We supply coastguard, fire and boarding teams who launch from small boats and river banks. They need an inflatable-arm quadcopter drone that looks ahead with a camera, lands on water, and goes back into a rucksack.

1. Volume: 150 a year.
2. Size: at most 800 x 800 mm over the turning propellers. Emptied, it fits a rucksack compartment of 350 x 300 x 220 mm.
3. Mass: at most 1.4 kg ready to fly with the standard camera.
4. Camera: fixed, looking forward. Standard is the 19 mm square HD camera with M12 lens that the teams already use; payload up to 200 g. No propeller within a view 65° wide.
5. Flight: 20 minutes of hover with the standard camera; a heavier one may cost time. It holds its place unaided in 20 knots of wind.
6. Water: it floats on fresh or salt water with buoyancy of at least 1.5 times its weight, payload included, and takes off again. The electronics stay dry.
7. Heat: air up to 40 °C.
8. Air supply: the teams' hand pumps have a Schrader head and stop at 1.5 bar.
9. Power: their chargers serve four-cell, 14.8 V lithium packs.
10. Handling: it survives a hand's push of 100 N on top and a sideways knock of 50 N on anything that stands up.
11. Service: battery changed without tools; a damaged frame exchanged without soldering.
12. Safety: one control on the outside stops all propellers without relying on software.
13. Cost: under €2,500 to build, and under €15,000 for all tooling.

We are a small drone builder with electronics, assembly and textile benches. Regular suppliers cast, mould, machine and print in metal and plastic, lay up composites, cut and bend sheet, and make circuit boards.

## Design

**Four tubes that must be stiff and must float**

The arms do two jobs, so I size them first. I budget 1.2 kg with the standard camera, 11.8 N, and 1.4 kg with the full payload. For control in wind I want about twice the weight in thrust: 6.7 N per rotor, 26.8 N in all.

The pump fixes the pressure at 1.5 bar. A pressurised tube starts to wrinkle at πpr³/2. With a 50 mm tube that is π × 0.15 × 25³ / 2 = 3.7 N m. The longest arm stands about 250 mm clear of the hull, so full thrust bends it with 6.7 × 0.25 = 1.7 N m. A 40 mm tube would wrinkle at 1.9 N m, which leaves almost nothing for a gust. It would also float barely the loaded weight. At 50 mm the bladder's section is about 16.8 cm² and its legs add up to about 1.37 m, so it displaces 2.3 litres.

The cloth takes the pressure: 0.15 × 25 = 3.75 N/mm round the tube, or 12.5 MPa in 0.3 mm polyester. A separate film bladder inside only holds the air. I make it one chamber, with one Schrader valve on the rear right arm. Four chambers would stay afloat after a puncture, but not airborne, and need four valves and four rounds of pumping. With one, a puncture softens every arm and takes all 2.3 litres of float. The remedy in flight stands below; on water the closed hull displaces only about 0.9 litres, too little for 1.2 kg, so the aircraft would sink. The bladder must still be divided in two, with a second valve: half the tubes and the hull then displace about 2 litres.

**Keeping the propellers out of the picture**

A square X at the full 800 mm puts the motors 275 mm to each side and ahead. Seen from the lens, the discs then leave about 65°, with nothing in hand, and the arms grow to 389 mm. Instead I spread the front arms to 54° from the nose and shorten them to 280 mm, measured to the motor. The rear ones reach 360 mm, 30° from the tail. That leaves about 76° clear, within 703 x 726 mm over the discs.

The price is balance. The rotors' centre lies 74 mm behind the crossing, so the battery goes to the tail, centred 72 mm behind it. The rest of the hull still pulls the balance forward, and the front rotors work harder.

**Rotor drives**

The propellers are 250 mm. At 200 mm, hover power would rise by a quarter, from 155 to 194 W. Twenty minutes would then take 65 Wh of a 66.6 Wh pack (14.8 V, 4.5 Ah). At 155 W they take 52 Wh.

Each rotor sits directly on a bought outrunner of 900 rpm/V, which gives 0.0106 N m per ampere. I estimate 2.9 N and 0.035 N m at 7,500 rpm in hover, and 6.7 N and 0.08 N m at 11,300 rpm. The motor gives 0.06 N m continuously and 0.125 N m at peak. Two stainless 3 x 8 x 4 mm bearings carry the shaft. Sealing the motors would trap heat, so they run wet, with coated windings.

A rigid propeller is a 250 mm bar, longer than the 198 mm hull that it is wrapped against, so each blade swings 90° either way on a 4 mm post. Spin pulls it straight: 2.3 g at 48 mm and 11,300 rpm gives about 155 N. The drive pegs stand 10 mm apart on anticlockwise motors and 11.2 mm on clockwise ones, so a propeller can't go on the wrong motor.

A motor strapped to a round tube would roll. I clamp the cloth between a hollowed seat outside and a saddle inside, with four M3 screws from within. Slots in the cloth give 1 mm each way, about 2° of alignment. A zip in the keel under each motor lets in the screwdriver and, later, the empty bladder.

**A dry hull on a swelling crossing**

The hull sits on the crossing. Four 35 mm pillars pass down between the arms to a 3 mm laminate plate underneath. Over the 60 mm crown patch the air pushes up with 0.15 × 2,827 = 424 N, so the 2 mm floor thickens to 6 mm there, less 2 mm where the heat plate is let in.

The power board and video transmitter give off about 4.2 W in a closed plastic box. An aluminium plate under the board leads to a finned sink outside, under the nose. At an estimated 3.5 K/W the sink runs 15 K above the air, and the board about 26 K.

The compass dislikes motor current. On the lid it would sit some 30 mm above the power board; on a mast it sits 107 mm above it. The field of a pair of leads falls with the square of distance, so the mast cuts it about tenfold. A knock of 50 N on the mast's box would put 57 MPa into a solid 8 mm nylon post, more than sintered nylon stands, so a 5 mm carbon tube runs inside.

The battery hatch hooks under the nose cover and closes with two captive thumb screws. Deep ribs run down beside the pack. I estimate 1.5 mm of sag under 100 N, against 3 mm of room over the pack's middle and 1.7 mm over the front of its pull tab.

Twelve phase wires run between bladder and sleeve and enter through four silicone bungs. The slots pass the motor plugs, so a frame comes off with its wires whole. A latching button on top of the mast's box opens the main switch directly; its line crosses the flight and compass boards as plain copper, past every processor. In the transom, the hand would have to reach in between turning propellers, through 230 mm at the widest. On the mast it stays about 115 mm above them. The button is 23 mm deep, which makes the box 35 mm tall.

**What €15,000 of tooling buys**

A mould with slides for this hull could swallow the whole sum. At 150 a year I print hull, covers, mast, saddles and seats in PA12 powder, which also allows undercut fences; watertight pieces get a sealing coat. Cloth, film and sponge are cut flat by program. Hub yokes and heat sink are milled; hub plates and heat plate are cut from sheet. Only the blades, 1,200 a year in two hands, and the wire bungs earn moulds. The bladder's ends and the sleeves' caps need simple forming plugs. Motors, radios, camera, battery, connectors, valve and zips are bought.

**Order of work**

Pockets go on the flat sleeves, then the four are joined at their mitres and closed along the keels. Saddles and end caps follow. The motors are screwed on from inside through the open zips, the tested bladder is drawn in, and the zips are shut. The motor plugs go up through the hull's slots, the bungs are pressed in, and the clamp plate is screwed on. Then come transmitter, camera, power board, tray with flight board, mast, the mast's box with its button, nose cover, battery and hatch. Each propeller is balanced on the bench and held by one screw. To exchange a frame, let the air out, open both covers, lift out the battery, pull four plugs, press out the bungs and undo four screws.

**Check against the brief**

- Volume: met; no process here needs more than 150 a year.
- Size: met, 703 x 726 mm. Packing: to be tested. The rigid core with mast and button is about 211 x 137 x 201 mm, and a motor with saddle and propeller adds about 40 mm where it is wrapped.
- Mass: 1.2 kg by estimate; to be weighed.
- Camera: 76° clear, met; standard camera fits, met. A heavier camera has to fit the same 19 mm bracket, so 200 g isn't met: even solid steel 19 mm square would be 71 mm long. The nose needs an outside mount for larger cameras, its view, its seal and its distance from the two aerials behind the nose wall to be worked out. 200 g leaves 1.95 times the weight in total thrust, but it sits in the nose, so the front rotors reach their limit first; to be tested.
- Endurance: 20 minutes on 78% of the pack by estimate, to be tested. With 200 g it falls to about 16.
- Wind: 20 knots on some 0.05 m² is about 3 N, well inside the thrust reserve; holding place is to be tested.
- Buoyancy: met by estimate; the tubes' 2.3 litres for 1.4 kg are 1.6 times, against 1.5, and the closed hull adds about 0.9 litres. Dryness and take-off from water: to be tested.
- 40 °C: board at about 66 °C by estimate; to be tested.
- Pump and charger: met; the valve is a Schrader 8V1, the tubes are sized for 1.5 bar, and the pack has four cells and 14.8 V.
- Push and knock: to be tested; the hatch's 1.7 mm is the tight spot. The post with its carbon tube has still to be calculated, for the knock and for 100 N down on the edge of the mast's box.
- Battery and frame exchange: met; each spare frame comes with its motors and wires, because the soldered plugs don't pass the wire slots under the motors.
- Stop control: met; the hand reaches the button from above, about 115 mm clear of the propellers. Compass and satellite reception have to be tested beside it.
- Cost: not costed; build and tooling must be priced against €2,500 and €15,000 before release. Printed shells, flat-cut cloth and few moulds serve it.

Weak spots that stay open: open motors that need rinsing after salt water, which the teams have yet to be asked about, and a nose-heavy balance, whose load on the front rotors needs a sum.

Two more could drop the aircraft on someone: the single air chamber, and zips that carry the full 3.75 N/mm. A pressure sensor on each half of the divided bladder must bar take-off when it is soft and start a landing at a leak; how large a hole leaves time for that has to be tested. This warning is missed so far: where the sensors tap the bladder, and how their leads part when a frame is exchanged, have to be worked out. An arm filled with water, not air, has to be pumped until it bursts, and a heavier zip fitted if the margin is thin.

The model that follows has no pressure sensors, no outside camera mount and an undivided bladder. Its release waits for all three changes, and for the zips' burst test.

design.py (build123d, millimetres) builds the pieces and their assembly, and ends with product, the parts list, where each made piece names the folder of its shop programs. Its other words: bodies: what moves as one, the first standing still; joins: how the copies of a body hold; joints: a tree, each at 0 in the pose drawn; holds_by: the pair that keeps a setting, or hand, or load; flexible: thin and springy; stops: copies that meet at the end of a range; cables: drawn only; order: each copy with the way it comes from, and how far; show: about six seconds of the product at work; in_place: wound, tied or threaded where it sits; yearly: how many are made in a year; spec: the ratings, loads, sizes and flows of such a product; turn: leaves its place by turning; drives: what moves each axis; tools: tool points with their payload; balances: it walks, flies, swims or balances. Part 1 of 3:

FILE: design.py
"""Amphibious quadcopter with an inflatable frame. The nose points to -y; +x is the aircraft's left."""
import math
from functools import cache

from build123d import *


UP = (Align.CENTER, Align.CENTER, Align.MIN)
DOWN = (Align.CENTER, Align.CENTER, Align.MAX)
SIDES = (1, -1)
M3_CLEAR, M2_CLEAR, M3_SINK, M2_SINK = 3.4, 2.2, 6.8, 4.6
INSERT_D, INSERT_L, INSERT_HOLE, LONG_INSERT_L, LONG_INSERT_HOLE = 4, 4, 5.5, 6, 7.5  # M3 heat-set inserts in blind holes
BOSS_D = 8

# Frame. Heights count from the tubes' axes, lengths from their crossing.
TUBE_R = 25
FRONT_ANGLE, REAR_ANGLE = -36, 60
FRONT_REACH, REAR_REACH = 280, 360
BUMPER = 42  # tube beyond the motor
ARMS = {  # heading, reach, heading of the propeller, spin (1 is anticlockwise from above)
    "front right": (180 - FRONT_ANGLE, FRONT_REACH, 126, -1),
    "front left": (FRONT_ANGLE, FRONT_REACH, 58, 1),
    "rear left": (REAR_ANGLE, REAR_REACH, 150, -1),
    "rear right": (180 - REAR_ANGLE, REAR_REACH, 30, 1),
}
CLOTH = 0.3  # polyester sailcloth
LINING_R = TUBE_R - CLOTH
TIP_LENGTH, TIP_DOME, TIP_EDGE = 11, 2, 5
TIP_SKIRT = 10  # the cap is sewn into the sleeve's end
ZIP_L, ZIP_W, ZIP_X, ZIP_GAP, ZIP_CORNER, ZIP_LAP = 100, 34, -20, 17, 1.5, 6  # in the keel, under each motor; 1.5 bar pull 3.75 N/mm across it
TAPE_W, TAPE_START = 20, {FRONT_REACH: 26, REAR_REACH: 42}  # strap seams inside the keels
MITRE_LAP, CROWN_D = 12, 60  # three rows of zigzag on each side of a mitre, and a doubler where the four meet
FILM, WELD_LAP = 0.1, 8  # the bladder is weldable polyurethane film on a fine stretch knit
TUCK, END_FILM = 0.1, 0.3  # one flank curls tighter and laps inside the other; the drawn ends are thicker
BLADDER_R = LINING_R - CLOTH
BLADDER_EDGE, BLADDER_SHORT = 5, 7
SADDLE_L, SADDLE_W, SADDLE_CORNER, SADDLE_Z, SADDLE_RECESS, HEAD_ROOM = 45, 28, 12, 18, 1.8, 7.4
RAMP_L, RAMP_H, CHANNEL_W, CHANNEL_H = 8, 5.3, 6.8, 3.2  # the bladder climbs the saddle's ends
POCKET_L, POCKET_X, POCKET_EDGE, POCKET_HEM_Z = 70, -10, 1, 8  # it runs on inboard, and bridges the wire channel
FOAM = 1  # guard patches and battery pad
GUARD_L, GUARD_W = 68, 30
BLADDER_TOP = SADDLE_Z - CLOTH - FOAM  # the flat that saddle and wires press in runs the whole length
SEAT_D, SEAT_Z = 24.5, 26
SPIGOT_D, SPIGOT_L, SPIGOT_PLAY, SEAT_RING_H, DRAIN_D, TRIM = 6, 4, 0.4, 1.2, 3, 1  # the seat centres the motor on the saddle
VALVE_ARM, VALVE_AT, VALVE_HOLE, VALVE_PATCH = "rear right", 150, 8.5, 30  # on the arm's inner flank
VALVE_STEM, VALVE_DROOP = 22, 15  # 19 mm stand clear of the nut for the pump's head
EXIT_AT = {FRONT_REACH: 63, REAR_REACH: 102}  # where the phase wires leave the sleeve for the hull
EXIT_D, EXIT_L, EXIT_W, COLLAR_H, COLLAR_T = 16, 15, 7.5, 4, 2.2  # the sleeve's hole and the hull's slot pass an MR30 plug
COLLAR_FOOT = 2.7  # solid floor round a slot, which the tail's well would undercut
SEAL_PITCH, SEAL_SQUEEZE, SEAL_FLANGE, SEAL_FLANGE_T, SEAL_BARB, SEAL_NOSE = 3, 0.4, 1.2, 1, 0.7, 2
WIRE_D, WIRE_PITCH, WIRE_Z, WIRE_X = 1.8, 2.1, 20, -8.8
PILLARS = [(0, -37), (39, 8), (0, 60), (-39, 8)]  # in the four crotches
PILLAR_D, PILLAR_L, PILLAR_STUD = 7, 35, 6
CLAMP_T, CLAMP_EDGE = 3, 7
AXIS_Z = CLAMP_T + CLOTH + TUBE_R

# Motor. Heights count from its base.
BASE_D, BASE_T = 26, 4
BELL_D, BELL_Z, BELL_TOP = 25, 4.5, 22.5
BELL_WALL = 1.3  # a ring of plated mild steel, which closes the magnets' flux
BELL_WINDOWS, SCALLOP, BASE_NOTCH_W, BASE_NOTCH_H = 5, 2.8, 4, 1.6
MOTOR_H = 23
STATOR_D, STATOR_H, STATOR_Z, SLOTS, POLES = 20, 12, 6, 12, 14
TOOTH_W, COIL_W = 1.8, 3.2
STEM_D, SHAFT_D = 9.5, 3
BEARING_D, BEARING_W, BEARING_Z = 8, 4, (2.5, 14.5)  # 693 bearings
MOTOR_HOLES = [(r * math.cos(math.radians(a)), r * math.sin(math.radians(a)))
               for r, a in ((8, 45), (9.5, 135), (8, 225), (9.5, 315))]  # 16 x 19 M3 motor mount
PILOT_D, PEG_D, PEG_H = 5, 2, 1.8  # propeller seat with two drive pegs
PEG_X = {1: 5, -1: 5.6}  # by spin: a propeller seats only on a motor of its own hand

# Propeller. Heights count from the motor's seat.
HUB_L, HUB_W, HUB_CORNER = 29, 10.5, 4
HUB_PLATE_T, PEG_HOLE, YOKE_T, YOKE_EDGE, LEAD_IN = 2, 2.15, 3, 1, 0.3
PIVOT_X, POST_D, POST_H, YOKE_BOSS_D = 10, 4, 3.2, 10
PIVOT_TAP, PIVOT_DRILL = 4.7, 5.35  # M2
HUB_BORE_D, HUB_BORE_H, HUB_HOLE = 5, 2.7, 2.7
SHIM_T = 0.25
ROOT_D, ROOT_T, ROOT_HOLE, NECK_W = 9, 2.5, 4.2, 6
SHIM_D, SPRING_T, SPRING_FREE = 8, 0.12, 0.75  # fitted 0.45 high, the spring presses with 3 N and holds a blade with 3 N mm
FOLD, HEEL_ANGLE, HEEL_L = 90, 30, 3  # two heels on the root meet the yoke's boss
BLADE_ROWS = [  # from the pivot: station, leading edge, trailing edge, pitch angle, thickness
    (8, 6.6, -5, 14, 2.4), (10, 6.6, -8.3, 15, 2.4), (13, 6.5, -11.5, 16, 2.3), (16, 6.4, -12.7, 16, 2.2),
    (20, 6.3, -12.3, 16, 2.1), (26, 6.1, -10.9, 15, 2), (36, 5.7, -8.8, 14, 1.8), (50, 5.2, -6.7, 12, 1.5),
    (65, 4.5, -5.1, 11, 1.3), (80, 3.9, -3.9, 10, 1.2), (98, 3.1, -2.9, 9, 1.1), (107, 2.7, -2.5, 8.5, 1), (115, 2.3, -2.2, 8, 1)]
AEROFOIL = [(0, 0), (0.1, 0.65), (0.3, 1), (0.5, 0.9), (0.75, 0.5), (1, 0)]  # share of the chord, share of the thickness
CAMBER, EDGE_LAND = 0.03, 0.6  # the edges keep a land for the mould

# Hull.
WALL = 2
NOSE_Y, TAIL_Y = -84, 114
FLOOR_Z, CHINE_Z, SKIRT_Z = TUBE_R, 28, 11
SOLE_Z = FLOOR_Z + WALL
DECK_Z, DECK_SLOPE, DECK_HALF, SIDE_LEAN = 60.5, 1.8, 56.5, 8
NOSE_HALF, CHEEK_ANGLE, CHEEK_LEAN = 40, 30, 6
SKIRT_T, SKIRT_FLARE, SKIRT_KNEE = 3, 1, 24
NOSE_WELL_Y, TAIL_WELL_Y = -32, 32  # the cradle's wedges between the arms
BED_T, KNEE_T = 6, 4  # the crossing swells against the floor and the clamp plate with about 400 N
ARCH_R = 28
DECK = Plane(Pos(0, 0, DECK_Z) * Rot(DECK_SLOPE, 0, 0))
RIM, GAP, COVER_T, LEDGE = 3, 0.35, 4, 8.5
SEAM_Y, SHOULDER_Y = -35.5, -54.5
COVER_HALF = DECK_HALF - RIM
COVER_SCREWS = [(s * x, y) for x, y in ((44.5, -42), (32.5, -77)) for s in SIDES]
NOSE_SEAL = [(23, NOSE_Y + RIM + 0.2), (51, -57), (37, SEAM_Y - 3.7)]
GASKET_T, GASKET_GAP, LAND_W = 4, 2.7, 4.4  # soft sponge, squeezed about a third
HATCH_GASKET_GAP = 2.4  # shallower than the nose's, since the hatch rises to the lip and bows between its tongue and its thumb screws
RIB_W, RIB_H, BEAM_W, BEAM_DEPTH = 2.5, 4.5, 5, 14  # keep the nose cover and its sill flat on the gaskets
TONGUE, TONGUE_TIP, TONGUE_PLAY, LIP, STOP_W, HATCH_SWING = 3, 1.2, 0.3, 1.5, 1.3, 15  # the hatch hooks under the nose cover and swings down on its gasket
HATCH_SKIN, HATCH_RIB_W, HATCH_RIB_DEPTH, HATCH_RIB_Y, CROSS_RIB_DEPTH = 2.8, 2, 17, (19, 95), 13  # 100 N sag it 1.5 mm, half its room over the battery
APRON_T, APRON_H = 2.5, 18.5
LUG_X, LUG_Y, LUG_W, LUG_T, LUG_BORE, LUG_FLOAT = 42, TAIL_Y + 6.5, 10, 6.5, 6.4, 4.2  # the thumb screws stay in two lugs of the transom
WINDOW_D, WINDOW_T, WINDOW_Z, WINDOW_RECESS = 28, 2, 35.5, 2.5
VENT_Z, VENT_D, VENT_PITCH, VENT_L = 35, 6, 0.75, 6
BUTTON_X, BUTTON_D, BUTTON_PITCH, BUTTON_THREAD, BUTTON_DEPTH, BUTTON_TRAVEL = 6, 12, 0.75, 12, 23, 1.5  # 12 mm panel button in the roof of the mast's box, from whose middle its place counts
BUTTON_TABS = [-3, -1, 1, 3]

# Mast.
MAST_X, MAST_Y, MAST_W, MAST_BORE = 64.5, 61, 8, 4
MAST_Z, PLUG_H = 30, 5
SPAR_D, SPAR_BORE, SPAR_L, SPAR_Z, SPAR_SEAT = 5, 3, 70, 44, 5.4  # a bonded carbon tube carries a knock on the box down to the foot
FOOT_Z, FOOT_L, FOOT_H, FOOT_T, FOOT_FILLET = 42.5, 36, 26, 4, 3  # the post blends into its foot
FOOT_SCREWS = [(a * 13, b * 8.5) for a in SIDES for b in SIDES]
RING_BORE, RING_CORD, RING_GROOVE, RING_GROOVE_W, RING_DROP, PORT_D = 8, 2.5, 2, 3.4, 4, 5
GUSSET_Z = 112
BOX_X, BOX_Y, BOX_Z, BOX_W, BOX_H, BOX_CORNER, BOX_SCREWS = 50, 73, 136, 44, 35, 4, 35
BOX_WELL_Z, BOX_WELL_D, BOX_ROOM_Z, BOX_ROOM = 16, 6.2, 10, 1  # the screws' heads sit in wells; above the gasket's land the walls are thinner
PLATFORM_T, PLATFORM_W = 5, 41.6
BOX_GASKET_T, BOX_GASKET_GAP, BOX_LAND = 3, 2.05, 3.4
MAST_WAY = [(MAST_X, MAST_Y, 39.2), (MAST_X, MAST_Y, 117), (MAST_X, MAST_Y + 4, BOX_Z + PLATFORM_T)]

# What the hull holds
PCB_T = 1.6
POWER_L, POWER_W, POWER_Y, EAR_W, EAR_L = 94, 66, -18, 16, 12  # two ears carry the link capacitors
POWER_FRONT = POWER_Y - POWER_W / 2
HEAT_T = 2
HEAT_Z = FLOOR_Z + BED_T - HEAT_T
HEAT_OUTLINE = [(9, POWER_FRONT), (13.5, -34), (31, -34), (31, -18), (46.5, -18), (46.5, -2), (9, -2), (9, -7)]  # keeps 2 mm from the sockets' pins
PAD_L, PAD_W, PAD_T, PAD_GAP = 18, 12, 1.5, 1.2
SINK_OUTLINE = [(28, -80.5), (28, -56), (8.5, -42)]  # under the nose, in the rotors' inflow, 4 mm clear of the tubes
SINK_WINDOW = [(16, -76.5), (16, -56), (8.5, -44.5)]
SINK_T, FIN_H, FIN_Y, FIN_PITCH, FIN_GAP = 2, 8.5, -71.5, 4.2, 3
FIN_SLOTS = [n * FIN_PITCH for n in range(-6, 7) if abs(n) != 3]  # two broad ribs take the transmitter's screws
RISER_L, RISER_W, RISER_CORNER, SINK_TAP, SINK_DRILL = 16, 6, 2, 5.5, 6.5
RISER_Y = POWER_FRONT + RISER_W / 2
RISER_HOLES = [(s * 4.5, RISER_Y) for s in SIDES]
POWER_Z = HEAT_Z + HEAT_T + PAD_GAP
POSTS = [(s * x, y) for x, y in ((41, -24.5), (24, 6.5)) for s in SIDES]
STANDOFF_M = 3  # both threads, major diameter
STANDOFF_PITCH = 0.5  # thread pitch
STANDOFF_L = 10  # length of the hexagon, the height that it gives
STANDOFF_STUD = 6  # stud length
STANDOFF_AF = 5.5  # width across flats
STANDOFF_DEPTH = 6  # female thread depth
PHASE_PITCH, PHASE_DEPTH, PHASE_H, PLUG_L = 3.5, 13.2, 5.2, 8  # Amass MR30
PHASE_X = {-1: 21, 1: 36.5}  # front and rear edge; the rear ones leave 22 mm for a finger on each side of the battery plug
PADS = [*((s * PHASE_X[end], POWER_Y + end * 9.5) for end in SIDES for s in SIDES), (2, -15)]  # under the bridges and the main switch
MAIN_Y, MAIN_PITCH, MAIN_DEPTH, MAIN_H = POWER_Y + POWER_W / 2, 7.2, 16.4, 8.4  # Amass XT60
PHASE_HOLE, MAIN_HOLE, PIN_PLAY = 1.9, 2.7, 0.2
TRAY_L, TRAY_W, TRAY_T, TRAY_Y = 90, 41, 1.5, -8
TRAY_Z = POWER_Z + PCB_T + STANDOFF_L
TRAY_WINDOW = 20
TRAY_TAPER = 1.5  # each side draws in toward the tail, where the hatch's ribs come down beside it
STACK, STACK_Y, FLIGHT_W, DAMPER_H, DAMPER_TAP = 30.5, -6.5, 40, 6, 4  # 30.5 mm M3 flight stack
FLIGHT_HOLES = [(a * STACK / 2, b * STACK / 2) for a in SIDES for b in SIDES]
STACK_HOLES = [(x, y + STACK_Y) for x, y in FLIGHT_HOLES]
FLIGHT_Z = TRAY_Z + TRAY_T + DAMPER_H
RADIO_L, RADIO_W, RADIO_HOLE, CAN_L = 30, 16, 12.5, 19
RECEIVER_X, RECEIVER_Y, VIDEO_Y = 36, -5, -67.5
RECEIVER_HOLES = [(RECEIVER_X, RECEIVER_Y + s * RADIO_HOLE) for s in SIDES]
VIDEO_HOLES = [(s * RADIO_HOLE, VIDEO_Y) for s in SIDES]
AERIAL_L, AERIAL_W, AERIAL_X, AERIAL_Z, TAIL_AERIAL_X, TAIL_AERIAL_Z = 35, 9, 29, 31, 20, 20.5
GNSS_HOLES = [(0, s * 13.5) for s in SIDES]
RIBBON_SOCKET, VIDEO_SOCKET = (-4, POWER_FRONT + 4), (7, POWER_FRONT + 4)  # upright JST SH sockets of the power board
MAST_SOCKET_Y, RECEIVER_SOCKET_Y, GNSS_SOCKET, JST_AXIS, JST_H = 5, -5.5, (11.3, 3.5), 1.5, 2.9
CAMERA_W, CAMERA_L, CAMERA_Y, LENS_L = 19, 12, -60.5, 12  # 19 mm micro camera mount
BRACKET_Z, BRACKET_T, BRACKET_SCREW, CHEEK_PLAY = 21, 4, 22, 0.15
BATTERY_L, BATTERY_W, BATTERY_H, BATTERY_Y = 88, 64, 29, 72  # it passes the opening with 3.8 mm on each side
BATTERY_FRONT = BATTERY_Y - BATTERY_W / 2
BRIDGE_T, BRIDGE_PITCH, FENCE_T, FENCE_L, FENCE_H, FENCE_Y = 3, 30, 1.6, 26, 15, 65
LINER_L, LINER_H, LINER_T = 24, 10, 2  # foam on the fences takes a pack that is 2 mm over size
LINERS = [*(Plane((s * BATTERY_L / 2, FENCE_Y, SOLE_Z + FENCE_H / 2), x_dir=(0, 1, 0), z_dir=(s, 0, 0)) for s in SIDES),
          *(Plane((s * (BATTERY_L - FENCE_L - 8) / 2, BATTERY_FRONT + BATTERY_W, SOLE_Z + FENCE_H / 2), x_dir=(1, 0, 0), z_dir=(0, 1, 0)) for s in SIDES)]
CUSHION_L, CUSHION_W, CUSHION_T, CUSHION_Y = 20, 18, 5, 84  # squeezed a third, it holds the pack down with three times its weight


def tan(degrees):
    return math.tan(math.radians(degrees))


def polar(r, degrees):
    return r * math.cos(math.radians(degrees)), r * math.sin(math.radians(degrees))


def side(z):
    """Half the hull's width at a height."""
    return DECK_HALF + (DECK_Z - z) * tan(SIDE_LEAN)


def both_sides(half):
    return [*half, *((-x, y) for x, y in reversed(half))]


def wall_plane(s, y, z, inset=0):
    """A plane on the hull's left (1) or right (-1) wall, looking outward."""
    return Plane((s * (side(z) - inset), y, z), x_dir=(0, 1, 0), z_dir=(s, 0, tan(SIDE_LEAN)))


FOOT = wall_plane(1, MAST_Y, FOOT_Z)
PORT = wall_plane(1, MAST_Y, FOOT_Z - RING_DROP)
WINDOW = Plane((0, NOSE_Y + WINDOW_RECESS, WINDOW_Z), x_dir=(1, 0, 0), z_dir=(0, -1, 0))
VENT = Plane((0, TAIL_Y, VENT_Z), x_dir=(1, 0, 0), z_dir=(0, 1, 0))
BUTTON = Plane((BOX_X + BUTTON_X, BOX_Y, BOX_Z + BOX_H))


# ---------------------------------------------------------------- inflatable frame

def sector(start, end):
    """The room between two headings, seen from the crossing."""
    with BuildPart() as wedge:
        with BuildSketch():
            Polygon((0, 0), *(polar(700, a) for a in (start, (start + end) / 2, end)), align=None)
        extrude(amount=2 * TUBE_R, both=True)
    return wedge.part


def mitres(arm):
    """Half the angles to the neighbours on the arm's right and left."""
    turns = sorted((other[0] - ARMS[arm][0]) % 360 for other in ARMS.values())
    return (turns[-1] - 360) / 2, turns[1] / 2


def sleeve_length(reach):
    return reach + BUMPER - TIP_DOME - TIP_EDGE


def tape_length(reach):
    return reach + ZIP_X - ZIP_L / 2 + ZIP_LAP - TAPE_START[reach]


def bladder_length(reach):
    return reach + BUMPER - BLADDER_SHORT


def lead_slot():
    with BuildSketch() as slot:
        with Locations((WIRE_X, 0)):
            RectangleRounded(3.8, 6.8, 1.2)
    return slot.sketch


def sleeve_holes(reach):
    """Slots to align the motor round the tube, and the wires' ways"""
    with BuildSketch() as holes:
        with Locations((reach, 0)):
            with Locations(*MOTOR_HOLES):
                SlotCenterToCenter(2 * TRIM, 3.2, rotation=90)
            SlotCenterToCenter(2 * TRIM, SPIGOT_D, rotation=90)
            add(lead_slot())
        with Locations((EXIT_AT[reach], 0)):
            Circle(EXIT_D / 2)
    return holes.sketch


VALVE_SEAT = Pos(VALVE_AT, 0) * Rot(VALVE_DROOP - 90, 0, 0)  # in its arm's coordinates; the stem points to -z


def sleeve(arm):
    reach = ARMS[arm][1]
    with BuildPart() as panel:
        with BuildSketch(Plane.YZ):
            Circle(TUBE_R)
            Circle(LINING_R, mode=Mode.SUBTRACT)
        extrude(amount=sleeve_length(reach))
        add(sector(*mitres(arm)), mode=Mode.INTERSECT)
        extrude(sleeve_holes(reach), amount=2 * TUBE_R, mode=Mode.SUBTRACT)
        with BuildSketch():
            with Locations((reach + ZIP_X, 0)):
                RectangleRounded(ZIP_L - 2 * ZIP_LAP, ZIP_GAP, ZIP_CORNER)
        extrude(amount=-2 * TUBE_R, mode=Mode.SUBTRACT)
        if arm == VALVE_ARM:
            with Locations(VALVE_SEAT):
                Cylinder(VALVE_HOLE / 2, 2 * TUBE_R, align=DOWN, mode=Mode.SUBTRACT)
    return panel.part


def make_front_right_sleeve():
    return sleeve("front right")


def make_front_left_sleeve():
    return sleeve("front left")


def make_rear_left_sleeve():
    return sleeve("rear left")


def make_rear_right_sleeve():
    return sleeve("rear right")


def curved_strip(radius, width, length):
    """Cloth that lies along x on the underside of a tube; radius is that of its hollow face."""
    half = math.degrees(width / 2 / (radius + CLOTH / 2))
    with BuildPart() as strip:
        with BuildSketch(Plane.YZ):
            Circle(radius + CLOTH)
            Circle(radius, mode=Mode.SUBTRACT)
            Polygon((0, 0), polar(2 * radius, -90 - half), polar(2 * radius, -90 + half), align=None, mode=Mode.INTERSECT)
        extrude(amount=length)
    return strip.part


def make_front_seam_tape():
    return curved_strip(BLADDER_R, TAPE_W, tape_length(FRONT_REACH))


def make_rear_seam_tape():
    return curved_strip(BLADDER_R, TAPE_W, tape_length(REAR_REACH))


def mitre_tape(angle):
    """Straight-woven tape inside the seam of two sleeves that meet at an angle, from crown to keel; the seam lies along x."""
    with BuildPart() as tape:
        with BuildSketch(Plane.YZ.rotated((0, 0, angle / 2))):
            Circle(LINING_R)
            Circle(BLADDER_R, mode=Mode.SUBTRACT)
        extrude(amount=3 * TUBE_R)
        with BuildSketch():
            Polygon((CLOTH, 0), (4 * TUBE_R, 0), (4 * TUBE_R, MITRE_LAP), (CLOTH + MITRE_LAP / tan(angle / 2), MITRE_LAP), align=None)
        extrude(amount=TUBE_R, both=True, mode=Mode.INTERSECT)
        mirror(about=Plane.XZ)
    return tape.part


def make_nose_mitre_tape():
    return mitre_tape(180 + 2 * FRONT_ANGLE)


def make_side_mitre_tape():
    return mitre_tape(REAR_ANGLE - FRONT_ANGLE)


def make_tail_mitre_tape():
    return mitre_tape(180 - 2 * REAR_ANGLE)


def make_tip_zip():
    """Lies along the keel. Bladder, saddle and screwdriver go in here."""
    opening = ZIP_L - 2 * ZIP_LAP - 1
    with BuildPart() as zipper:
        add(curved_strip(TUBE_R, ZIP_W, ZIP_L))
        with Locations(((ZIP_L - opening) / 2, 0)):
            add(curved_strip(LINING_R, ZIP_GAP - 1, opening))  # guard flap between coil and bladder
        with Locations((ZIP_L / 2, 0, -LINING_R)):
            Box(opening, 6.5, 1.8, align=DOWN)  # coil
            with Locations((6 - opening / 2, 0)):
                Box(12, 8, 2.8, align=DOWN)  # slider
    return zipper.part


def make_valve_patch():
    with BuildPart() as patch:
        add(curved_strip(TUBE_R, VALVE_PATCH, VALVE_PATCH))
        with Locations((VALVE_PATCH / 2, 0)):
            Cylinder(VALVE_HOLE / 2, 2 * TUBE_R, align=DOWN, mode=Mode.SUBTRACT)
    return patch.part


def tip_form(inset, longer=0):
    r, top, hem = TUBE_R - inset, TIP_LENGTH - inset, TIP_LENGTH - TIP_DOME - TIP_EDGE - TIP_SKIRT - longer
    with BuildPart() as form:
        with BuildSketch(Plane.XZ) as half:
            with BuildLine():
                Polyline((0, top), (0, hem), (r, hem), (r, top - TIP_DOME))
                TangentArc((0, top), (r, top - TIP_DOME), tangent=(1, 0))
            make_face()
            fillet(half.vertices().sort_by_distance((r, top))[0], TIP_EDGE - inset)
        revolve(axis=Axis.Z)
    return form.part


def make_tip_closure():
    with BuildPart() as closure:
        add(tip_form(CLOTH))
        add(tip_form(2 * CLOTH), mode=Mode.SUBTRACT)
    return closure.part


def flattened(radius, top, edge):
    """A round section with a flat top and rounded shoulders."""
    with BuildSketch() as section:
        Circle(radius)
        split(bisect_by=Plane.ZX.offset(top), keep=Keep.BOTTOM)
        fillet(section.vertices().group_by(Axis.Y)[-1], edge)
    return section.sketch


def bladder_panel(arm):
    """Laps inside itself along the keel, and inside its left neighbour; that allowance is drawn unfolded"""
    length, (right, left) = bladder_length(ARMS[arm][1]), mitres(arm)
    turn = math.degrees(math.acos((BLADDER_TOP - BLADDER_EDGE) / (BLADDER_R - BLADDER_EDGE)))
    flat = polar(BLADDER_R - BLADDER_EDGE, turn)[1]
    with BuildPart() as panel:
        with BuildSketch(Plane.YZ.offset(-WELD_LAP)):
            with BuildLine():
                Line((-flat, BLADDER_TOP), (flat, BLADDER_TOP))
                Line((-flat, BLADDER_TOP - FILM), (flat, BLADDER_TOP - FILM))
                for s, radius, lap in ((1, BLADDER_R, 0), (-1, BLADDER_R - TUCK, math.degrees(WELD_LAP / BLADDER_R))):
                    ends = []
                    for inset in (0, FILM):
                        shoulder = JernArc((s * flat, BLADDER_TOP - inset), (s, 0), BLADDER_EDGE - inset, -s * turn)
                        ends.append(JernArc(shoulder @ 1, shoulder % 1, radius - inset, -s * (180 - turn + lap)) @ 1)
                    Line(*ends)
            make_face()
        extrude(amount=length + WELD_LAP, dir=(1, 0, 0))
        with BuildSketch():
            Polygon((-WELD_LAP, 0), (0, 0), (-TUBE_R / tan(right), -TUBE_R), (length, -TUBE_R), (length, TUBE_R), (TUBE_R / tan(left) - WELD_LAP, TUBE_R), align=None)
        extrude(amount=TUBE_R, both=True, mode=Mode.INTERSECT)
        if arm == VALVE_ARM:
            with Locations(VALVE_SEAT):
                Cylinder(VALVE_HOLE / 2, 2 * TUBE_R, align=DOWN, mode=Mode.SUBTRACT)
    return panel.part


def make_front_right_bladder_panel():
    return bladder_panel("front right")


def make_front_left_bladder_panel():
    return bladder_panel("front left")


def make_rear_left_bladder_panel():
    return bladder_panel("rear left")


def make_rear_right_bladder_panel():
    return bladder_panel("rear right")


def end_section(inset):
    return flattened(*(size - 2 * FILM - inset for size in (BLADDER_R, BLADDER_TOP, BLADDER_EDGE)))


def make_bladder_end():
    """A cup whose flange is welded into the end of a leg."""
    with BuildPart() as end:
        extrude(end_section(0), amount=WELD_LAP)
        extrude(end_section(END_FILM), amount=WELD_LAP - END_FILM, mode=Mode.SUBTRACT)
    return end.part


def make_saddle():
    with BuildPart() as saddle:
        with BuildSketch(Plane.XY.offset(SADDLE_Z)):
            RectangleRounded(SADDLE_L, SADDLE_W, SADDLE_CORNER)
            Circle(SPIGOT_D / 2, mode=Mode.SUBTRACT)
            with Locations((WIRE_X - 1, 0)):
                RectangleRounded(5.8, CHANNEL_W, 1.2, mode=Mode.SUBTRACT)
            with Locations(*MOTOR_HOLES):
                Circle(M3_CLEAR / 2, mode=Mode.SUBTRACT)
        extrude(amount=TUBE_R - SADDLE_Z)
        Cylinder(LINING_R, 2 * SADDLE_L, rotation=(0, 90, 0), mode=Mode.INTERSECT)
        for s in SIDES:
            split(bisect_by=Plane((s * (SADDLE_L / 2 - RAMP_L), 0, SADDLE_Z), z_dir=(-s * RAMP_H, 0, RAMP_L)), keep=Keep.TOP)
        with Locations(*((x, y, SADDLE_Z) for x, y in MOTOR_HOLES)):
            Cylinder(HEAD_ROOM / 2, SADDLE_RECESS, align=UP, mode=Mode.SUBTRACT)  # sinks the heads away from the bladder
        with Locations((WIRE_X - 10, 0, SADDLE_Z)):
            Box(20, CHANNEL_W, CHANNEL_H, align=UP, mode=Mode.SUBTRACT)
    return saddle.part


def make_saddle_pocket():
    with BuildPart() as pocket:
        with BuildSketch(Plane.YZ.offset(POCKET_X)):
            add(flattened(LINING_R, SADDLE_Z, POCKET_EDGE))
            add(flattened(BLADDER_R, SADDLE_Z - CLOTH, POCKET_EDGE - CLOTH), mode=Mode.SUBTRACT)
            split(bisect_by=Plane.ZX.offset(POCKET_HEM_Z), keep=Keep.TOP)
        extrude(amount=POCKET_L / 2, both=True)
        with Locations(*MOTOR_HOLES):
            Cylinder(HEAD_ROOM / 2, TUBE_R, align=UP, mode=Mode.SUBTRACT)
    return pocket.part


def make_guard_patch():
    with BuildPart() as patch:
        with BuildSketch():
            RectangleRounded(GUARD_L, GUARD_W, 6)
        extrude(amount=FOAM)
    return patch.part


def make_motor_seat():
    """Flat for the motor above, hollow for the tube below; the sleeve is clamped between it and the saddle."""
    with BuildPart() as seat:
        with BuildSketch(Plane.XY.offset(SEAT_Z)):
            Circle(SEAT_D / 2)
            add(lead_slot(), mode=Mode.SUBTRACT)
            with Locations(*MOTOR_HOLES):
                Circle(M3_CLEAR / 2, mode=Mode.SUBTRACT)
        extrude(amount=-6)
        Cylinder(TUBE_R, 2 * SEAT_D, rotation=(0, 90, 0), mode=Mode.SUBTRACT)
        with Locations((0, 0, SEAT_Z)):
            Cylinder((SPIGOT_D - SPIGOT_PLAY) / 2, SPIGOT_L, align=DOWN)
            add(ring(BEARING_D - SPIGOT_PLAY, BEARING_D - 3, SEAT_RING_H))
        ends = [edge for edge in seat.edges().filter_by(GeomType.CIRCLE) if edge.radius > (BEARING_D - 3) / 2 + 0.1 and abs(edge.arc_center.Z - SEAT_Z) > 1]
        chamfer(ends, LEAD_IN)
        Hole(DRAIN_D / 2, 2 * SEAT_Z)
    return seat.part


def kite(edge):
    with BuildSketch() as outline:
        Polygon(*PILLARS, align=None)
        offset(amount=edge)
        with Locations(*PILLARS):
            Circle(M3_CLEAR / 2, mode=Mode.SUBTRACT)
    return outline.sketch


def make_anchor_patch():
    """Sewn under the crossing; its four corners are the tabs that the clamp plate grips."""
    with BuildPart() as patch:
        extrude(kite(CLAMP_EDGE + 1), amount=CLOTH)
    return patch.part


def make_crown_patch():
    """Sewn over the crossing, which the hull's floor presses flat."""
    with BuildPart() as patch:
        Cylinder(CROWN_D / 2, CLOTH, align=UP)
    return patch.part


def make_clamp_plate():
    with BuildPart() as plate:
        extrude(kite(CLAMP_EDGE), amount=CLAMP_T)
        with Locations(*(Pos(*at) * Rot(180, 0, 0) for at in PILLARS)):
            CounterSinkHole(M3_CLEAR / 2, M3_SINK / 2, counter_sink_angle=90)
    return plate.part


def make_valve():
    """Schrader 8V1 stem on a soft base; the tube's axis is x, and the stem points down."""
    inside = BLADDER_R - FILM
    with BuildPart() as valve:
        Cylinder(inside, 22, rotation=(0, -90, 0))
        Cylinder(10, TUBE_R, align=DOWN, mode=Mode.INTERSECT)
        Cylinder(3.85, TUBE_R + VALVE_STEM, align=DOWN)
        Cylinder(inside - 1.5, 22, rotation=(0, -90, 0), mode=Mode.SUBTRACT)
        Cylinder(2.5, TUBE_R + VALVE_STEM, align=DOWN, mode=Mode.SUBTRACT)
        with Locations((0, 0, 7 - TUBE_R - VALVE_STEM)):
            Box(6, 1, 2, align=DOWN)  # the core's bridge and pin
            Cylinder(0.7, 6.5, align=DOWN)
    return valve.part


def make_valve_cap():
    with BuildPart() as cap:
        Cylinder(5, 8, align=UP)
        fillet(cap.edges().sort_by(Axis.Z)[-1], 1.2)
        Cylinder(3.85, 6.5, align=UP, mode=Mode.SUBTRACT)
        with PolarLocations(5.2, 12):
            Cylinder(0.5, 6, align=UP, mode=Mode.SUBTRACT)
    return cap.part


# ---------------------------------------------------------------- motor

def make_motor_base():
    with BuildPart() as base:
        Cylinder(BASE_D / 2, BASE_T, align=UP)
        chamfer(base.edges().filter_by(GeomType.CIRCLE), 0.7)
        with BuildSketch():
            with PolarLocations(0, 4):
                add(lead_slot())
            with Locations(*MOTOR_HOLES):
                Circle(1.5)
        extrude(amount=BASE_T, mode=Mode.SUBTRACT)
        with PolarLocations(BASE_D / 2, 4):
            Box(6, BASE_NOTCH_W, BASE_NOTCH_H, align=UP, mode=Mode.SUBTRACT)
        Cylinder(STEM_D / 2, BEARING_Z[1] + BEARING_W, align=UP)
        Hole(BEARING_D / 2 - 0.6)
        Cylinder(BEARING_D / 2, BEARING_Z[0] + BEARING_W, align=UP, mode=Mode.SUBTRACT)
        with Locations((0, 0, BEARING_Z[1])):
            Cylinder(BEARING_D / 2, BEARING_W, align=UP, mode=Mode.SUBTRACT)
    return base.part


def make_motor_stator():
    with BuildPart() as stator:
        with BuildSketch(Plane.XY.offset(STATOR_Z)):
            Circle(STATOR_D / 2)
            Circle(STATOR_D / 2 - 0.7, mode=Mode.SUBTRACT)
            with PolarLocations(STATOR_D / 2, SLOTS, 180 / SLOTS):
                Rectangle(3, 1.2, mode=Mode.SUBTRACT)
            with PolarLocations(7.5, SLOTS):
                Rectangle(4.2, TOOTH_W)
            Circle(5.8)
            Circle(STEM_D / 2, mode=Mode.SUBTRACT)
        extrude(amount=STATOR_H)
    return stator.part


def make_motor_windings():
    with BuildPart() as windings:
        with Locations((0, 0, STATOR_Z + STATOR_H / 2)), PolarLocations(7.6, SLOTS):
            Box(3, COIL_W, STATOR_H + 2.6)
            Box(3, TOOTH_W, STATOR_H, mode=Mode.SUBTRACT)
        with BuildSketch(Plane.XY.offset(STATOR_Z - 1.6)):  # the coils' connections
            Circle(9.5)
            Circle(8, mode=Mode.SUBTRACT)
        extrude(amount=0.8)
    return windings.part


def motor_bell(spin):
    with BuildPart() as bell:
        with Locations((0, 0, BELL_Z)):
            Cylinder(BELL_D / 2, BELL_TOP - BELL_Z, align=UP)
            chamfer(bell.edges().sort_by(Axis.Z)[-1], 0.7)
            Cylinder(BELL_D / 2 - BELL_WALL, BELL_TOP - BELL_Z - 2, align=UP, mode=Mode.SUBTRACT)
        with BuildSketch(Plane.XY.offset(BELL_TOP)):
            with BuildLine(mode=Mode.PRIVATE):
                window = CenterArc((0, 0), 9, -15, 30)
            with PolarLocations(0, BELL_WINDOWS, 90):
                SlotArc(window, 3.8)
        extrude(amount=-2, mode=Mode.SUBTRACT)
        with Locations((0, 0, BELL_TOP)), PolarLocations(BELL_D / 2, BELL_WINDOWS, 90):
            Cone(0.3, SCALLOP, SCALLOP, align=DOWN, mode=Mode.SUBTRACT)
        shoulder, groove = BEARING_Z[1] + BEARING_W, BEARING_Z[0]
        with BuildSketch(Plane.XZ):  # shaft, hub, seat and pilot
            Polygon((0, 0.8), (SHAFT_D / 2, 0.8), (SHAFT_D / 2, groove - 0.65), (1.15, groove - 0.65), (1.15, groove),
                    (SHAFT_D / 2, groove), (SHAFT_D / 2, shoulder), (2.1, shoulder), (4, BELL_TOP - 1), (6.8, BELL_TOP - 1),
                    (6.8, MOTOR_H), (PILOT_D / 2 - 0.03, MOTOR_H), (PILOT_D / 2 - 0.03, MOTOR_H + PEG_H), (0, MOTOR_H + PEG_H), align=None)
        revolve(axis=Axis.Z)
        with Locations(*((s * PEG_X[spin], 0, MOTOR_H) for s in SIDES)):
            Cylinder(PEG_D / 2, PEG_H, align=UP)
        chamfer(bell.edges().group_by(Axis.Z)[-1], 0.3)
        with Locations((0, 0, MOTOR_H + PEG_H)):
            Cylinder(1.25, 5.2, align=DOWN, mode=Mode.SUBTRACT)
    return bell.part


def make_motor_bell():
    return motor_bell(1)


def make_reverse_motor_bell():
    return motor_bell(-1)


def make_motor_magnets():
    outer = BELL_D / 2 - BELL_WALL
    with BuildPart() as magnets:
        with BuildSketch(Plane.XY.offset(STATOR_Z)):
            Circle(outer)
            Circle(STATOR_D / 2 + 0.25, mode=Mode.SUBTRACT)
            with PolarLocations(outer - 1.3, POLES):
                Rectangle(2, 0.9, mode=Mode.SUBTRACT)
        extrude(amount=STATOR_H)
    return magnets.part


def ring(outer, bore, height):
    with BuildPart() as part:
        with BuildSketch():
            Circle(outer / 2)
            Circle(bore / 2, mode=Mode.SUBTRACT)
        extrude(amount=height)
    return part.part


def make_bearing_outer_ring():
    return ring(BEARING_D, 4.5, BEARING_W)


def make_bearing_inner_ring():
    return ring(4.4, SHAFT_D, BEARING_W)


def make_shaft_clip():
    with BuildPart() as clip:
        add(ring(4.4, 2.3, 0.6))
        with Locations((2, 0)):
            Box(4, 1.7, 2, mode=Mode.SUBTRACT)
    return clip.part


# ---------------------------------------------------------------- folding propeller

def hub_plate(spin):
    with BuildPart() as plate:
        with BuildSketch():
            RectangleRounded(HUB_L, HUB_W, HUB_CORNER)
            Circle(PILOT_D / 2, mode=Mode.SUBTRACT)
            with GridLocations(2 * PEG_X[spin], 0, 2, 1):
                Circle(PEG_HOLE / 2, mode=Mode.SUBTRACT)
        extrude(amount=HUB_PLATE_T)
        with Locations(*(Pos(s * PIVOT_X, 0) * Rot(180, 0, 0) for s in SIDES)):
            CounterSinkHole(M2_CLEAR / 2, M2_SINK / 2, counter_sink_angle=90)
    return plate.part


def make_hub_plate():
    return hub_plate(1)


def make_reverse_hub_plate():
    return hub_plate(-1)


def make_hub_yoke():
    """The bar over the blades' roots; its posts and boss stand on the hub plate."""
    with BuildPart() as yoke:
        with BuildSketch(Plane.XY.offset(POST_H)):
            RectangleRounded(HUB_L, HUB_W, HUB_CORNER)
        extrude(amount=YOKE_T)
        fillet(yoke.edges().group_by(Axis.Z)[-1], YOKE_EDGE)
        Cylinder(YOKE_BOSS_D / 2, POST_H, align=UP)
        with GridLocations(2 * PIVOT_X, 0, 2, 1):
            Cylinder(POST_D / 2, POST_H, align=UP)
        chamfer(yoke.edges().group_by(Axis.Z)[0], LEAD_IN)
        with GridLocations(2 * PIVOT_X, 0, 2, 1):
            Cylinder(1, PIVOT_TAP, align=UP, mode=Mode.SUBTRACT)
            Cylinder(0.8, PIVOT_DRILL, align=UP, mode=Mode.SUBTRACT)
        with Locations((0, 0, POST_H + YOKE_T)):
            CounterBoreHole(HUB_HOLE / 2, HUB_BORE_D / 2, HUB_BORE_H)
    return yoke.part


def camber_point(row, share, spin):
    """A point (y, z) of a blade section's mean line."""
    _, lead, trail, pitch, _ = row
    y = lead + (trail - lead) * share
    return spin * y, y * tan(pitch) + CAMBER * (lead - trail) * (4 * share * (1 - share) - 1)


def blade(spin):
    first, last = BLADE_ROWS[0], BLADE_ROWS[-1]
    heel = PIVOT_X - YOKE_BOSS_D / 2 / math.cos(math.radians(HEEL_ANGLE))
    flank = [(0, heel), (HEEL_L, heel + HEEL_L * tan(HEEL_ANGLE)), (ROOT_D / 2, heel)]
    with BuildPart() as part:
        for row in BLADE_ROWS:
            mean = [(camber_point(row, share, spin), (EDGE_LAND + (row[4] - EDGE_LAND) * full) / 2) for share, full in AEROFOIL]
            with BuildSketch(Plane.YZ.offset(row[0])):
                with BuildLine():
                    back = Spline([(y, z + half) for (y, z), half in mean])
                    face = Spline([(y, z - half) for (y, z), half in mean])
                    Line(back @ 0, face @ 0)
                    Line(back @ 1, face @ 1)
                make_face()
        loft()
        for x, width, thick, twist in ((first[0] - 1, NECK_W, ROOT_T, 0), (first[0] + 1, NECK_W, 2.9, first[3]), (first[0] + 12, 4, 1, first[3])):
            with BuildSketch(Plane.YZ.offset(x)):  # the neck twists into the aerofoil
                rise = spin * tan(twist) * width / 2
                Polygon((-width / 2, -rise - thick / 2), (width / 2, rise - thick / 2), (width / 2, rise + thick / 2), (-width / 2, thick / 2 - rise), align=None)
        loft(ruled=True)
        with BuildSketch():
            Circle(ROOT_D / 2)
            Rectangle(first[0] - 1, NECK_W, align=(Align.MIN, Align.CENTER))
            Polygon(*((x, -y) for x, y in flank), *reversed(flank), align=None)
            Circle(ROOT_HOLE / 2, mode=Mode.SUBTRACT)
        extrude(amount=ROOT_T / 2, both=True)
        with BuildSketch():  # the leading edge sweeps back at the tip
            with BuildLine():
                rake = ThreePointArc((last[0] - 5, spin * 3), (last[0] - 2, spin * 1.7), (last[0] + 0.5, spin * -1))
                Polyline(rake @ 1, (last[0] + 2, spin * 5), rake @ 0)
            make_face()
        extrude(amount=ROOT_T, both=True, mode=Mode.SUBTRACT)
    return part.part


def make_anticlockwise_blade():
    return blade(1)


def make_clockwise_blade():
    with BuildPart() as part:
        add(mirror(blade(1), Plane.XZ, mode=Mode.PRIVATE))
    return part.part


def make_pivot_washer():
    return ring(SHIM_D, ROOT_HOLE, SHIM_T)


def make_pivot_spring():
    """A curved spring washer at its free height."""
    with BuildPart() as spring:
        with BuildSketch(Plane.XZ):
            with BuildLine():
                under, over = (ThreePointArc((-SHIM_D / 2, z), (0, z + SPRING_FREE - SPRING_T), (SHIM_D / 2, z)) for z in (0, SPRING_T))
                Line(under @ 0, over @ 0)
                Line(under @ 1, over @ 1)
            make_face()
        extrude(amount=SHIM_D, both=True)
        add(ring(SHIM_D - SPRING_T, ROOT_HOLE, 2 * SPRING_FREE), mode=Mode.INTERSECT)
    return spring.part


# ---------------------------------------------------------------- hull

def hull_prism(half_section, inset=0):
    """A section drawn from nose to tail, with the nose's two cheeks cut off."""
    with BuildPart() as prism:
        with BuildSketch(Plane.XZ.offset(inset - TAIL_Y)):
            Polygon(*both_sides(half_section), align=None)
        extrude(amount=TAIL_Y - NOSE_Y - 2 * inset)
        across, ahead = polar(1, CHEEK_ANGLE)
        for s in SIDES:
            cheek = Plane((s * NOSE_HALF, NOSE_Y, DECK_Z), z_dir=(s * across, -ahead, tan(CHEEK_LEAN)))
            split(bisect_by=cheek.offset(-inset), keep=Keep.BOTTOM)
    return prism.part


def arm_room(heading, mouth, inset=0):
    """The cradle's bed for one tube; it widens toward the hull's wall."""
    with BuildPart() as room:
        for at, radius in ((10, TUBE_R + 0.2), (150, 2 * mouth - TUBE_R)):
            with BuildSketch(Plane.YZ.rotated((0, 0, heading)).offset(at)):
                Circle(radius + inset)
        loft()
    return room.part


def well(start, end, from_y, mouth, inset):
    """A wedge of the hull that reaches down between two arms; with an inset, the room in it."""
    low, high = SKIRT_Z + inset, CHINE_Z + inset
    with BuildPart() as wedge:
        add(hull_prism([(side(low) - inset, low), (side(high) - inset, high)], inset))
        add(sector(start, end), mode=Mode.INTERSECT)
        Box(4 * DECK_HALF, 2 * (abs(from_y) + inset), 4 * DECK_Z, mode=Mode.SUBTRACT)
        for heading in (start, end):
            add(arm_room(heading, mouth, inset), mode=Mode.SUBTRACT)
        if inset and from_y > 0:
            with Locations((0, BATTERY_Y, SOLE_Z)), GridLocations(0, BRIDGE_PITCH, 1, 2):
                Box(2 * DECK_HALF, 8, BRIDGE_T, align=DOWN, mode=Mode.SUBTRACT)  # bridges under the battery
    return wedge.part


def wells(inset):
    return [well(180 - FRONT_ANGLE, 360 + FRONT_ANGLE, NOSE_WELL_Y, ARCH_R, inset),
            well(REAR_ANGLE, 180 - REAR_ANGLE, TAIL_WELL_Y, TUBE_R + 0.3, inset)]


def skirts():
    """The side walls come down between the front and the rear arms."""
    foot = side(SKIRT_Z) + SKIRT_FLARE
    with BuildPart() as skirt:
        with BuildSketch(Plane.XZ):
            Polygon((foot - SKIRT_T, SKIRT_Z), (foot, SKIRT_Z), (side(SKIRT_KNEE), SKIRT_KNEE), (side(CHINE_Z), CHINE_Z), (DECK_HALF, CHINE_Z), align=None)
        extrude(amount=TAIL_Y, both=True)
        with BuildSketch(Plane.YZ):
            with BuildLine():
                arch = ThreePointArc((30, SKIRT_Z), (42, 23.5), (60, CHINE_Z + 1))
                Polyline(arch @ 1, (-42, CHINE_Z + 1), (-42, SKIRT_Z), arch @ 0)
            make_face()
        extrude(amount=2 * DECK_HALF, mode=Mode.INTERSECT)
        add(arm_room(FRONT_ANGLE, ARCH_R), mode=Mode.SUBTRACT)
        mirror(about=Plane.YZ)
    return skirt.part


def nose_outline(inset):
    with BuildSketch() as outline:
        Polygon(*both_sides([(NOSE_HALF - 2, NOSE_Y + RIM), (COVER_HALF, SHOULDER_Y), (COVER_HALF, SEAM_Y)]), align=None)
        if inset:
            offset(amount=-inset, kind=Kind.INTERSECTION)
    return outline.sketch


def nose_land(inset):
    """The seal line of the nose bay, which passes inside the four screws."""
    with BuildSketch() as land:
        Polygon(*both_sides(NOSE_SEAL), align=None)
        if inset:
            offset(amount=-inset, kind=Kind.INTERSECTION)
        fillet(land.vertices(), max(7 - inset, 1))
    return land.sketch


HATCH_FRONT, HATCH_BACK, HATCH_HALF = SEAM_Y + STOP_W, TAIL_Y - APRON_T - 1, COVER_HALF - STOP_W


def hatch_land(inset):
    """The seal line of the battery bay."""
    with BuildSketch() as land:
        with Locations((0, (HATCH_FRONT + HATCH_BACK) / 2)):
            RectangleRounded(2 * (HATCH_HALF - inset), HATCH_BACK - HATCH_FRONT - 2 * inset, 7 - inset)
    return land.sketch


def rounded(half, corner, grow=0):
    """An outline from its left half."""
    with BuildSketch() as outline:
        Polygon(*both_sides(half), align=None)
        fillet(outline.vertices(), corner)
        if grow:
            offset(amount=grow)
    return outline.sketch


def exit_slot(grow):
    with BuildSketch() as slot:
        SlotOverall(EXIT_L + 2 * grow, EXIT_W + 2 * grow, rotation=90)
    return slot.sketch


def lugs():
    """The plan of the transom's lugs and of the hatch's bosses above them."""
    with BuildSketch() as plan:
        with Locations((0, LUG_Y)), GridLocations(2 * LUG_X, 0, 2, 1):
            Circle(LUG_W / 2)
            Rectangle(LUG_W, LUG_Y - TAIL_Y + WALL, align=(Align.CENTER, Align.MAX))
    return plan.sketch


EXITS = [polar(EXIT_AT[reach], heading) for heading, reach, _, _ in ARMS.values()]
COVER_SEATS = [DECK * Pos(x, y, -COVER_T) for x, y in COVER_SCREWS]
HATCH_SEATS = [DECK * Pos(s * LUG_X, LUG_Y, -APRON_H) * Rot(180, 0, 0) for s in SIDES]
FOOT_SEATS = [FOOT * Pos(*at) for at in FOOT_SCREWS]
POST_SEATS = [Pos(x, y, POWER_Z) for x, y in POSTS]
BRACKET_SEATS = [Pos(s * BRACKET_SCREW, CAMERA_Y, BRACKET_Z) for s in SIDES]
PILLAR_SEATS = [Pos(x, y, PILLAR_L - TUBE_R) * Rot(180, 0, 0) for x, y in PILLARS]
HULL_SEATS = COVER_SEATS + FOOT_SEATS + POST_SEATS + BRACKET_SEATS

@cache
def make_hull():
    above = DECK_Z + 10
    with BuildPart() as room:
        add(hull_prism([(DECK_HALF, SOLE_Z), (side(CHINE_Z + 1) - WALL, CHINE_Z + 1), (side(above) - WALL, above)], WALL))
        split(bisect_by=DECK.offset(-LEDGE), keep=Keep.BOTTOM)
        add(wells(WALL))
        with Locations(DECK * Pos(0, TAIL_Y)):
            Box(3 * DECK_HALF, 2 * (APRON_T + WALL), 2 * (APRON_H + WALL), mode=Mode.SUBTRACT)  # transom
    with BuildPart() as hull:
        add(hull_prism([(DECK_HALF + 1, FLOOR_Z), (side(CHINE_Z), CHINE_Z), (side(above), above)]))
        split(bisect_by=DECK, keep=Keep.BOTTOM)
        add(wells(0))
        add(skirts())
        add(room.part, mode=Mode.SUBTRACT)

        # The thick bed over the crossing, whose rear edge stops the battery, and its knees
        with BuildSketch(Plane.XY.offset(SOLE_Z)):
            Polygon(*both_sides([(POWER_L / 2 - 14, NOSE_WELL_Y - WALL), (POWER_L / 2 + 2, POWER_Y - 2), (POWER_L / 2 + 2, PILLARS[1][1]),
                                 (POWER_L / 2 - 17, BATTERY_FRONT - GAP), (7, BATTERY_FRONT - GAP), (7, TAIL_WELL_Y + WALL)]), align=None)
        extrude(amount=BED_T - WALL)
        with BuildSketch(Plane.XZ.offset(-PILLARS[1][1])):
            Polygon((PILLARS[1][0], SKIRT_Z + 2), (side(SKIRT_KNEE) - 0.5, SKIRT_Z + 2), (DECK_HALF + 3, SOLE_Z - 0.5), (PILLARS[1][0], SOLE_Z - 0.5), align=None)
            mirror(about=Plane.YZ)
        extrude(amount=KNEE_T / 2, both=True)

        # Sill beam, the mast's doubler, the seals' collars, bosses and battery fences
        with Locations(DECK * Pos(0, SEAM_Y, -COVER_T)):
            Box(2 * DECK_HALF + 1, BEAM_W, BEAM_DEPTH - COVER_T, align=DOWN)
        with Locations(FOOT.offset(-WALL / 2)):
            Box(2 * FOOT_L, FOOT_H + WALL, 1.5 * WALL, align=DOWN)
        with BuildSketch(Plane.XY.offset(SOLE_Z)):
            with Locations(*EXITS):
                add(exit_slot(COLLAR_T))
        extrude(amount=COLLAR_H)
        with BuildSketch(Plane.XY.offset(FLOOR_Z)):
            with Locations(*EXITS):
                add(exit_slot(COLLAR_FOOT))
        extrude(amount=WALL)
        with Locations(*COVER_SEATS, *FOOT_SEATS, *POST_SEATS):
            Cylinder(BOSS_D / 2, INSERT_HOLE + 1.5, align=DOWN)
        with Locations(*BRACKET_SEATS):
            Cylinder(BOSS_D / 2, BRACKET_Z - SKIRT_Z - 1, align=DOWN)
        for seat, (x, _) in zip(PILLAR_SEATS, PILLARS):
            with Locations(seat):
                Cylinder(BOSS_D / 2 + 0.5, SOLE_Z - seat.position.Z if x else LONG_INSERT_HOLE + 1.5, align=DOWN)
        with Locations(WINDOW.offset(-WALL)):
            Cylinder(WINDOW_D / 2 + 3, WALL + 1, align=UP)
        with Locations(*(liner.offset(LINER_T) for liner in LINERS)):
            Box(FENCE_L, FENCE_H, FENCE_T, align=UP)
        with Locations(*(liner.offset(LINER_T) for liner in LINERS[2:])), GridLocations(FENCE_L - WALL, 0, 2, 1):
            Box(WALL, FENCE_H, TAIL_Y - WALL - LINERS[2].origin.Y - LINER_T, align=UP)

        # Nose bay: recess for the cover, rebate for its gasket, opening.
        for outline, depth in ((nose_outline(0), COVER_T), (nose_land(0), COVER_T + GASKET_GAP), (nose_land(5), LEDGE + 1)):
            with BuildSketch(DECK):
                add(outline)
            extrude(amount=-depth, mode=Mode.SUBTRACT)

        # Battery bay: recess whose floor stops the hatch, rebate for its gasket, opening.
        from_seam = (Align.CENTER, Align.MIN, Align.MAX)
        with Locations(DECK * Pos(0, SEAM_Y)):
            Box(2 * COVER_HALF, 2 * TAIL_Y, COVER_T, align=from_seam, mode=Mode.SUBTRACT)
        with Locations(DECK * Pos(0, TAIL_Y - APRON_T)):
            Box(2 * COVER_HALF, 2 * APRON_T, APRON_H + GAP, align=from_seam, mode=Mode.SUBTRACT)
        for outline, depth in ((hatch_land(0), COVER_T + HATCH_GASKET_GAP), (hatch_land(LAND_W), LEDGE + 0.5)):
            with BuildSketch(DECK):
                add(outline)
            extrude(amount=-depth, mode=Mode.SUBTRACT)

        # Lugs, bored for the travel of the thumb screws' retaining washers
        with BuildSketch(DECK.offset(-APRON_H)):
            add(lugs())
        extrude(amount=-LUG_T)
        with Locations(*HATCH_SEATS):
            Cylinder(LUG_BORE / 2, LUG_FLOAT, align=UP, mode=Mode.SUBTRACT)
            Cylinder(M3_CLEAR / 2 + 0.2, LUG_T, align=UP, mode=Mode.SUBTRACT)

        # Camera window.
        with Locations(WINDOW):
            Cylinder(WINDOW_D / 2 + 1, WINDOW_RECESS, align=UP, mode=Mode.SUBTRACT)
            Cylinder(WINDOW_D / 2 - 5, WALL, align=DOWN, mode=Mode.SUBTRACT)

        # Beds of heat plate and crown patch, the heat sink's window, wire exits, mast lead, vent and inserts
        with BuildSketch(Plane.XY.offset(HEAT_Z)):
            Polygon(*both_sides([(x + 0.5, y + s * 0.5) for (x, y), s in zip(HEAT_OUTLINE[2:6], (-1, -1, -1, 1))]), align=None)
        extrude(amount=HEAT_T, mode=Mode.SUBTRACT)
        with Locations((0, 0, FLOOR_Z)):
            Cylinder(CROWN_D / 2 + 1, CLOTH, align=UP, mode=Mode.SUBTRACT)
        with BuildSketch(Plane.XY.offset(SKIRT_Z)):
            add(rounded(SINK_WINDOW, 2))
        extrude(amount=WALL, mode=Mode.SUBTRACT)
        for grow, depth in ((0, WALL + COLLAR_H), (SEAL_FLANGE + 0.2, SEAL_FLANGE_T)):
            with BuildSketch(Plane.XY.offset(FLOOR_Z + depth)):
                with Locations(*EXITS):
                    add(exit_slot(grow))
            extrude(amount=-depth - WALL, mode=Mode.SUBTRACT)
        with Locations(PORT):
            Cylinder(PORT_D / 2, 2 * WALL, align=DOWN, mode=Mode.SUBTRACT)
        with BuildSketch(PORT):  # O-ring groove
            Circle(RING_BORE / 2 + RING_GROOVE_W)
            Circle(RING_BORE / 2, mode=Mode.SUBTRACT)
        extrude(amount=-RING_GROOVE, mode=Mode.SUBTRACT)
        with Locations(VENT):
            Cylinder(VENT_D / 2 + 0.15, WALL, align=DOWN, mode=Mode.SUBTRACT)
        for seats, depth in ((HULL_SEATS, INSERT_HOLE), (PILLAR_SEATS, LONG_INSERT_HOLE)):
            with Locations(*seats):
                Cylinder(INSERT_D / 2, depth, align=DOWN, mode=Mode.SUBTRACT)
    return hull.part


def make_nose_cover():
    with BuildPart() as cover:
        extrude(nose_outline(GAP), amount=COVER_T, dir=(0, 0, -1))
        chamfer(cover.edges().group_by(Axis.Z)[-1], 0.3)
        with BuildSketch(Plane.XY.offset(-COVER_T)):
            add(nose_land(5.5))
            add(nose_land(5.5 + RIB_W), mode=Mode.SUBTRACT)
        extrude(amount=RIB_H, dir=(0, 0, -1))
        with Locations((0, SEAM_Y, -LIP)):
            Box(2 * COVER_HALF, 2 * (TONGUE + GAP), COVER_T, align=DOWN, mode=Mode.SUBTRACT)  # takes the hatch's tongue
        with Locations(*COVER_SCREWS):
            Hole(M3_CLEAR / 2)
    return cover.part


def make_battery_hatch():
    """Its tongue is hooked under the nose cover; two thumb screws draw its tail down on the lugs. The bosses are its finger grips."""
    half, front, tip, tongue_z = COVER_HALF - GAP, SEAM_Y + GAP, SEAM_Y - TONGUE, -LIP - TONGUE_PLAY
    inside, first, last = HATCH_HALF - LAND_W - 2 * GAP - HATCH_RIB_W, HATCH_FRONT + LAND_W + 2, HATCH_BACK - LAND_W - 3
    with BuildPart() as hatch:
        with BuildSketch(Plane.YZ):
            Polygon((front, 0), (front, tongue_z), (tip, tongue_z), (tip, tongue_z - TONGUE_TIP), (front, -COVER_T),
                    (TAIL_Y - APRON_T, -COVER_T), (TAIL_Y - APRON_T, -APRON_H), (TAIL_Y, -APRON_H), (TAIL_Y, 0), align=None)
        extrude(amount=half, both=True)
        chamfer(hatch.edges().group_by(Axis.Z)[-1], 0.3)
        for s in SIDES:  # lead-ins on the tongue's corners
            split(bisect_by=Plane((s * half, tip + 2, 0), z_dir=(s, -1, 0)), keep=Keep.BOTTOM)

        # Skin, side ribs and cross ribs, which carry a hand's push past the battery
        with Locations((0, (first + last) / 2, -HATCH_SKIN)):
            Box(2 * inside, last - first, COVER_T, align=DOWN, mode=Mode.SUBTRACT)
        with BuildSketch(Plane.YZ.offset(inside), Plane.YZ.offset(-inside - HATCH_RIB_W)):
            Polygon((first, -COVER_T), (first + 4, -CROSS_RIB_DEPTH), *((y, -HATCH_RIB_DEPTH) for y in HATCH_RIB_Y), (last, -COVER_T), align=None)
        extrude(amount=HATCH_RIB_W)
        with Locations(*((0, y) for y in (HATCH_RIB_Y[0], BATTERY_FRONT - 1.5 * HATCH_RIB_W))):
            Box(2 * inside, HATCH_RIB_W, CROSS_RIB_DEPTH, align=DOWN)

        # Bosses for the thumb screws
        with BuildPart():
            extrude(lugs(), amount=APRON_H, dir=(0, 0, -1))
            split(bisect_by=Plane((0, TAIL_Y, -0.5), z_dir=(0, 1, 1)), keep=Keep.BOTTOM)
        with Locations((0, LUG_Y, -APRON_H)), GridLocations(2 * LUG_X, 0, 2, 1):
            Cylinder(INSERT_D / 2, LONG_INSERT_HOLE, align=UP, mode=Mode.SUBTRACT)
    return hatch.part


def gasket(land, inset, size):
    """A frame of square section, which doesn't roll over."""
    with BuildPart() as seal:
        with BuildSketch():
            add(land(inset))
            add(land(inset + size), mode=Mode.SUBTRACT)
        extrude(amount=size)
    return seal.part


def make_nose_gasket():
    return gasket(nose_land, 0.5, GASKET_T)


def make_hatch_gasket():
    return gasket(hatch_land, (LAND_W - GASKET_T) / 2, GASKET_T)


def make_window():
    with BuildPart() as window:
        Cylinder(WINDOW_D / 2, WINDOW_T, align=UP)
        chamfer(window.edges().filter_by(GeomType.CIRCLE), 0.3)
    return window.part


def make_vent():
    with BuildPart() as vent:
        with BuildSketch():
            RegularPolygon(5, 6, major_radius=False)
        extrude(amount=2)
        Cylinder(4.7, 4, align=UP)
        Cylinder(VENT_D / 2, VENT_L, align=DOWN)
        with Locations((0, 0, 3.4)):
            Cylinder(1.5, VENT_L + 4, align=DOWN, mode=Mode.SUBTRACT)
    return vent.part
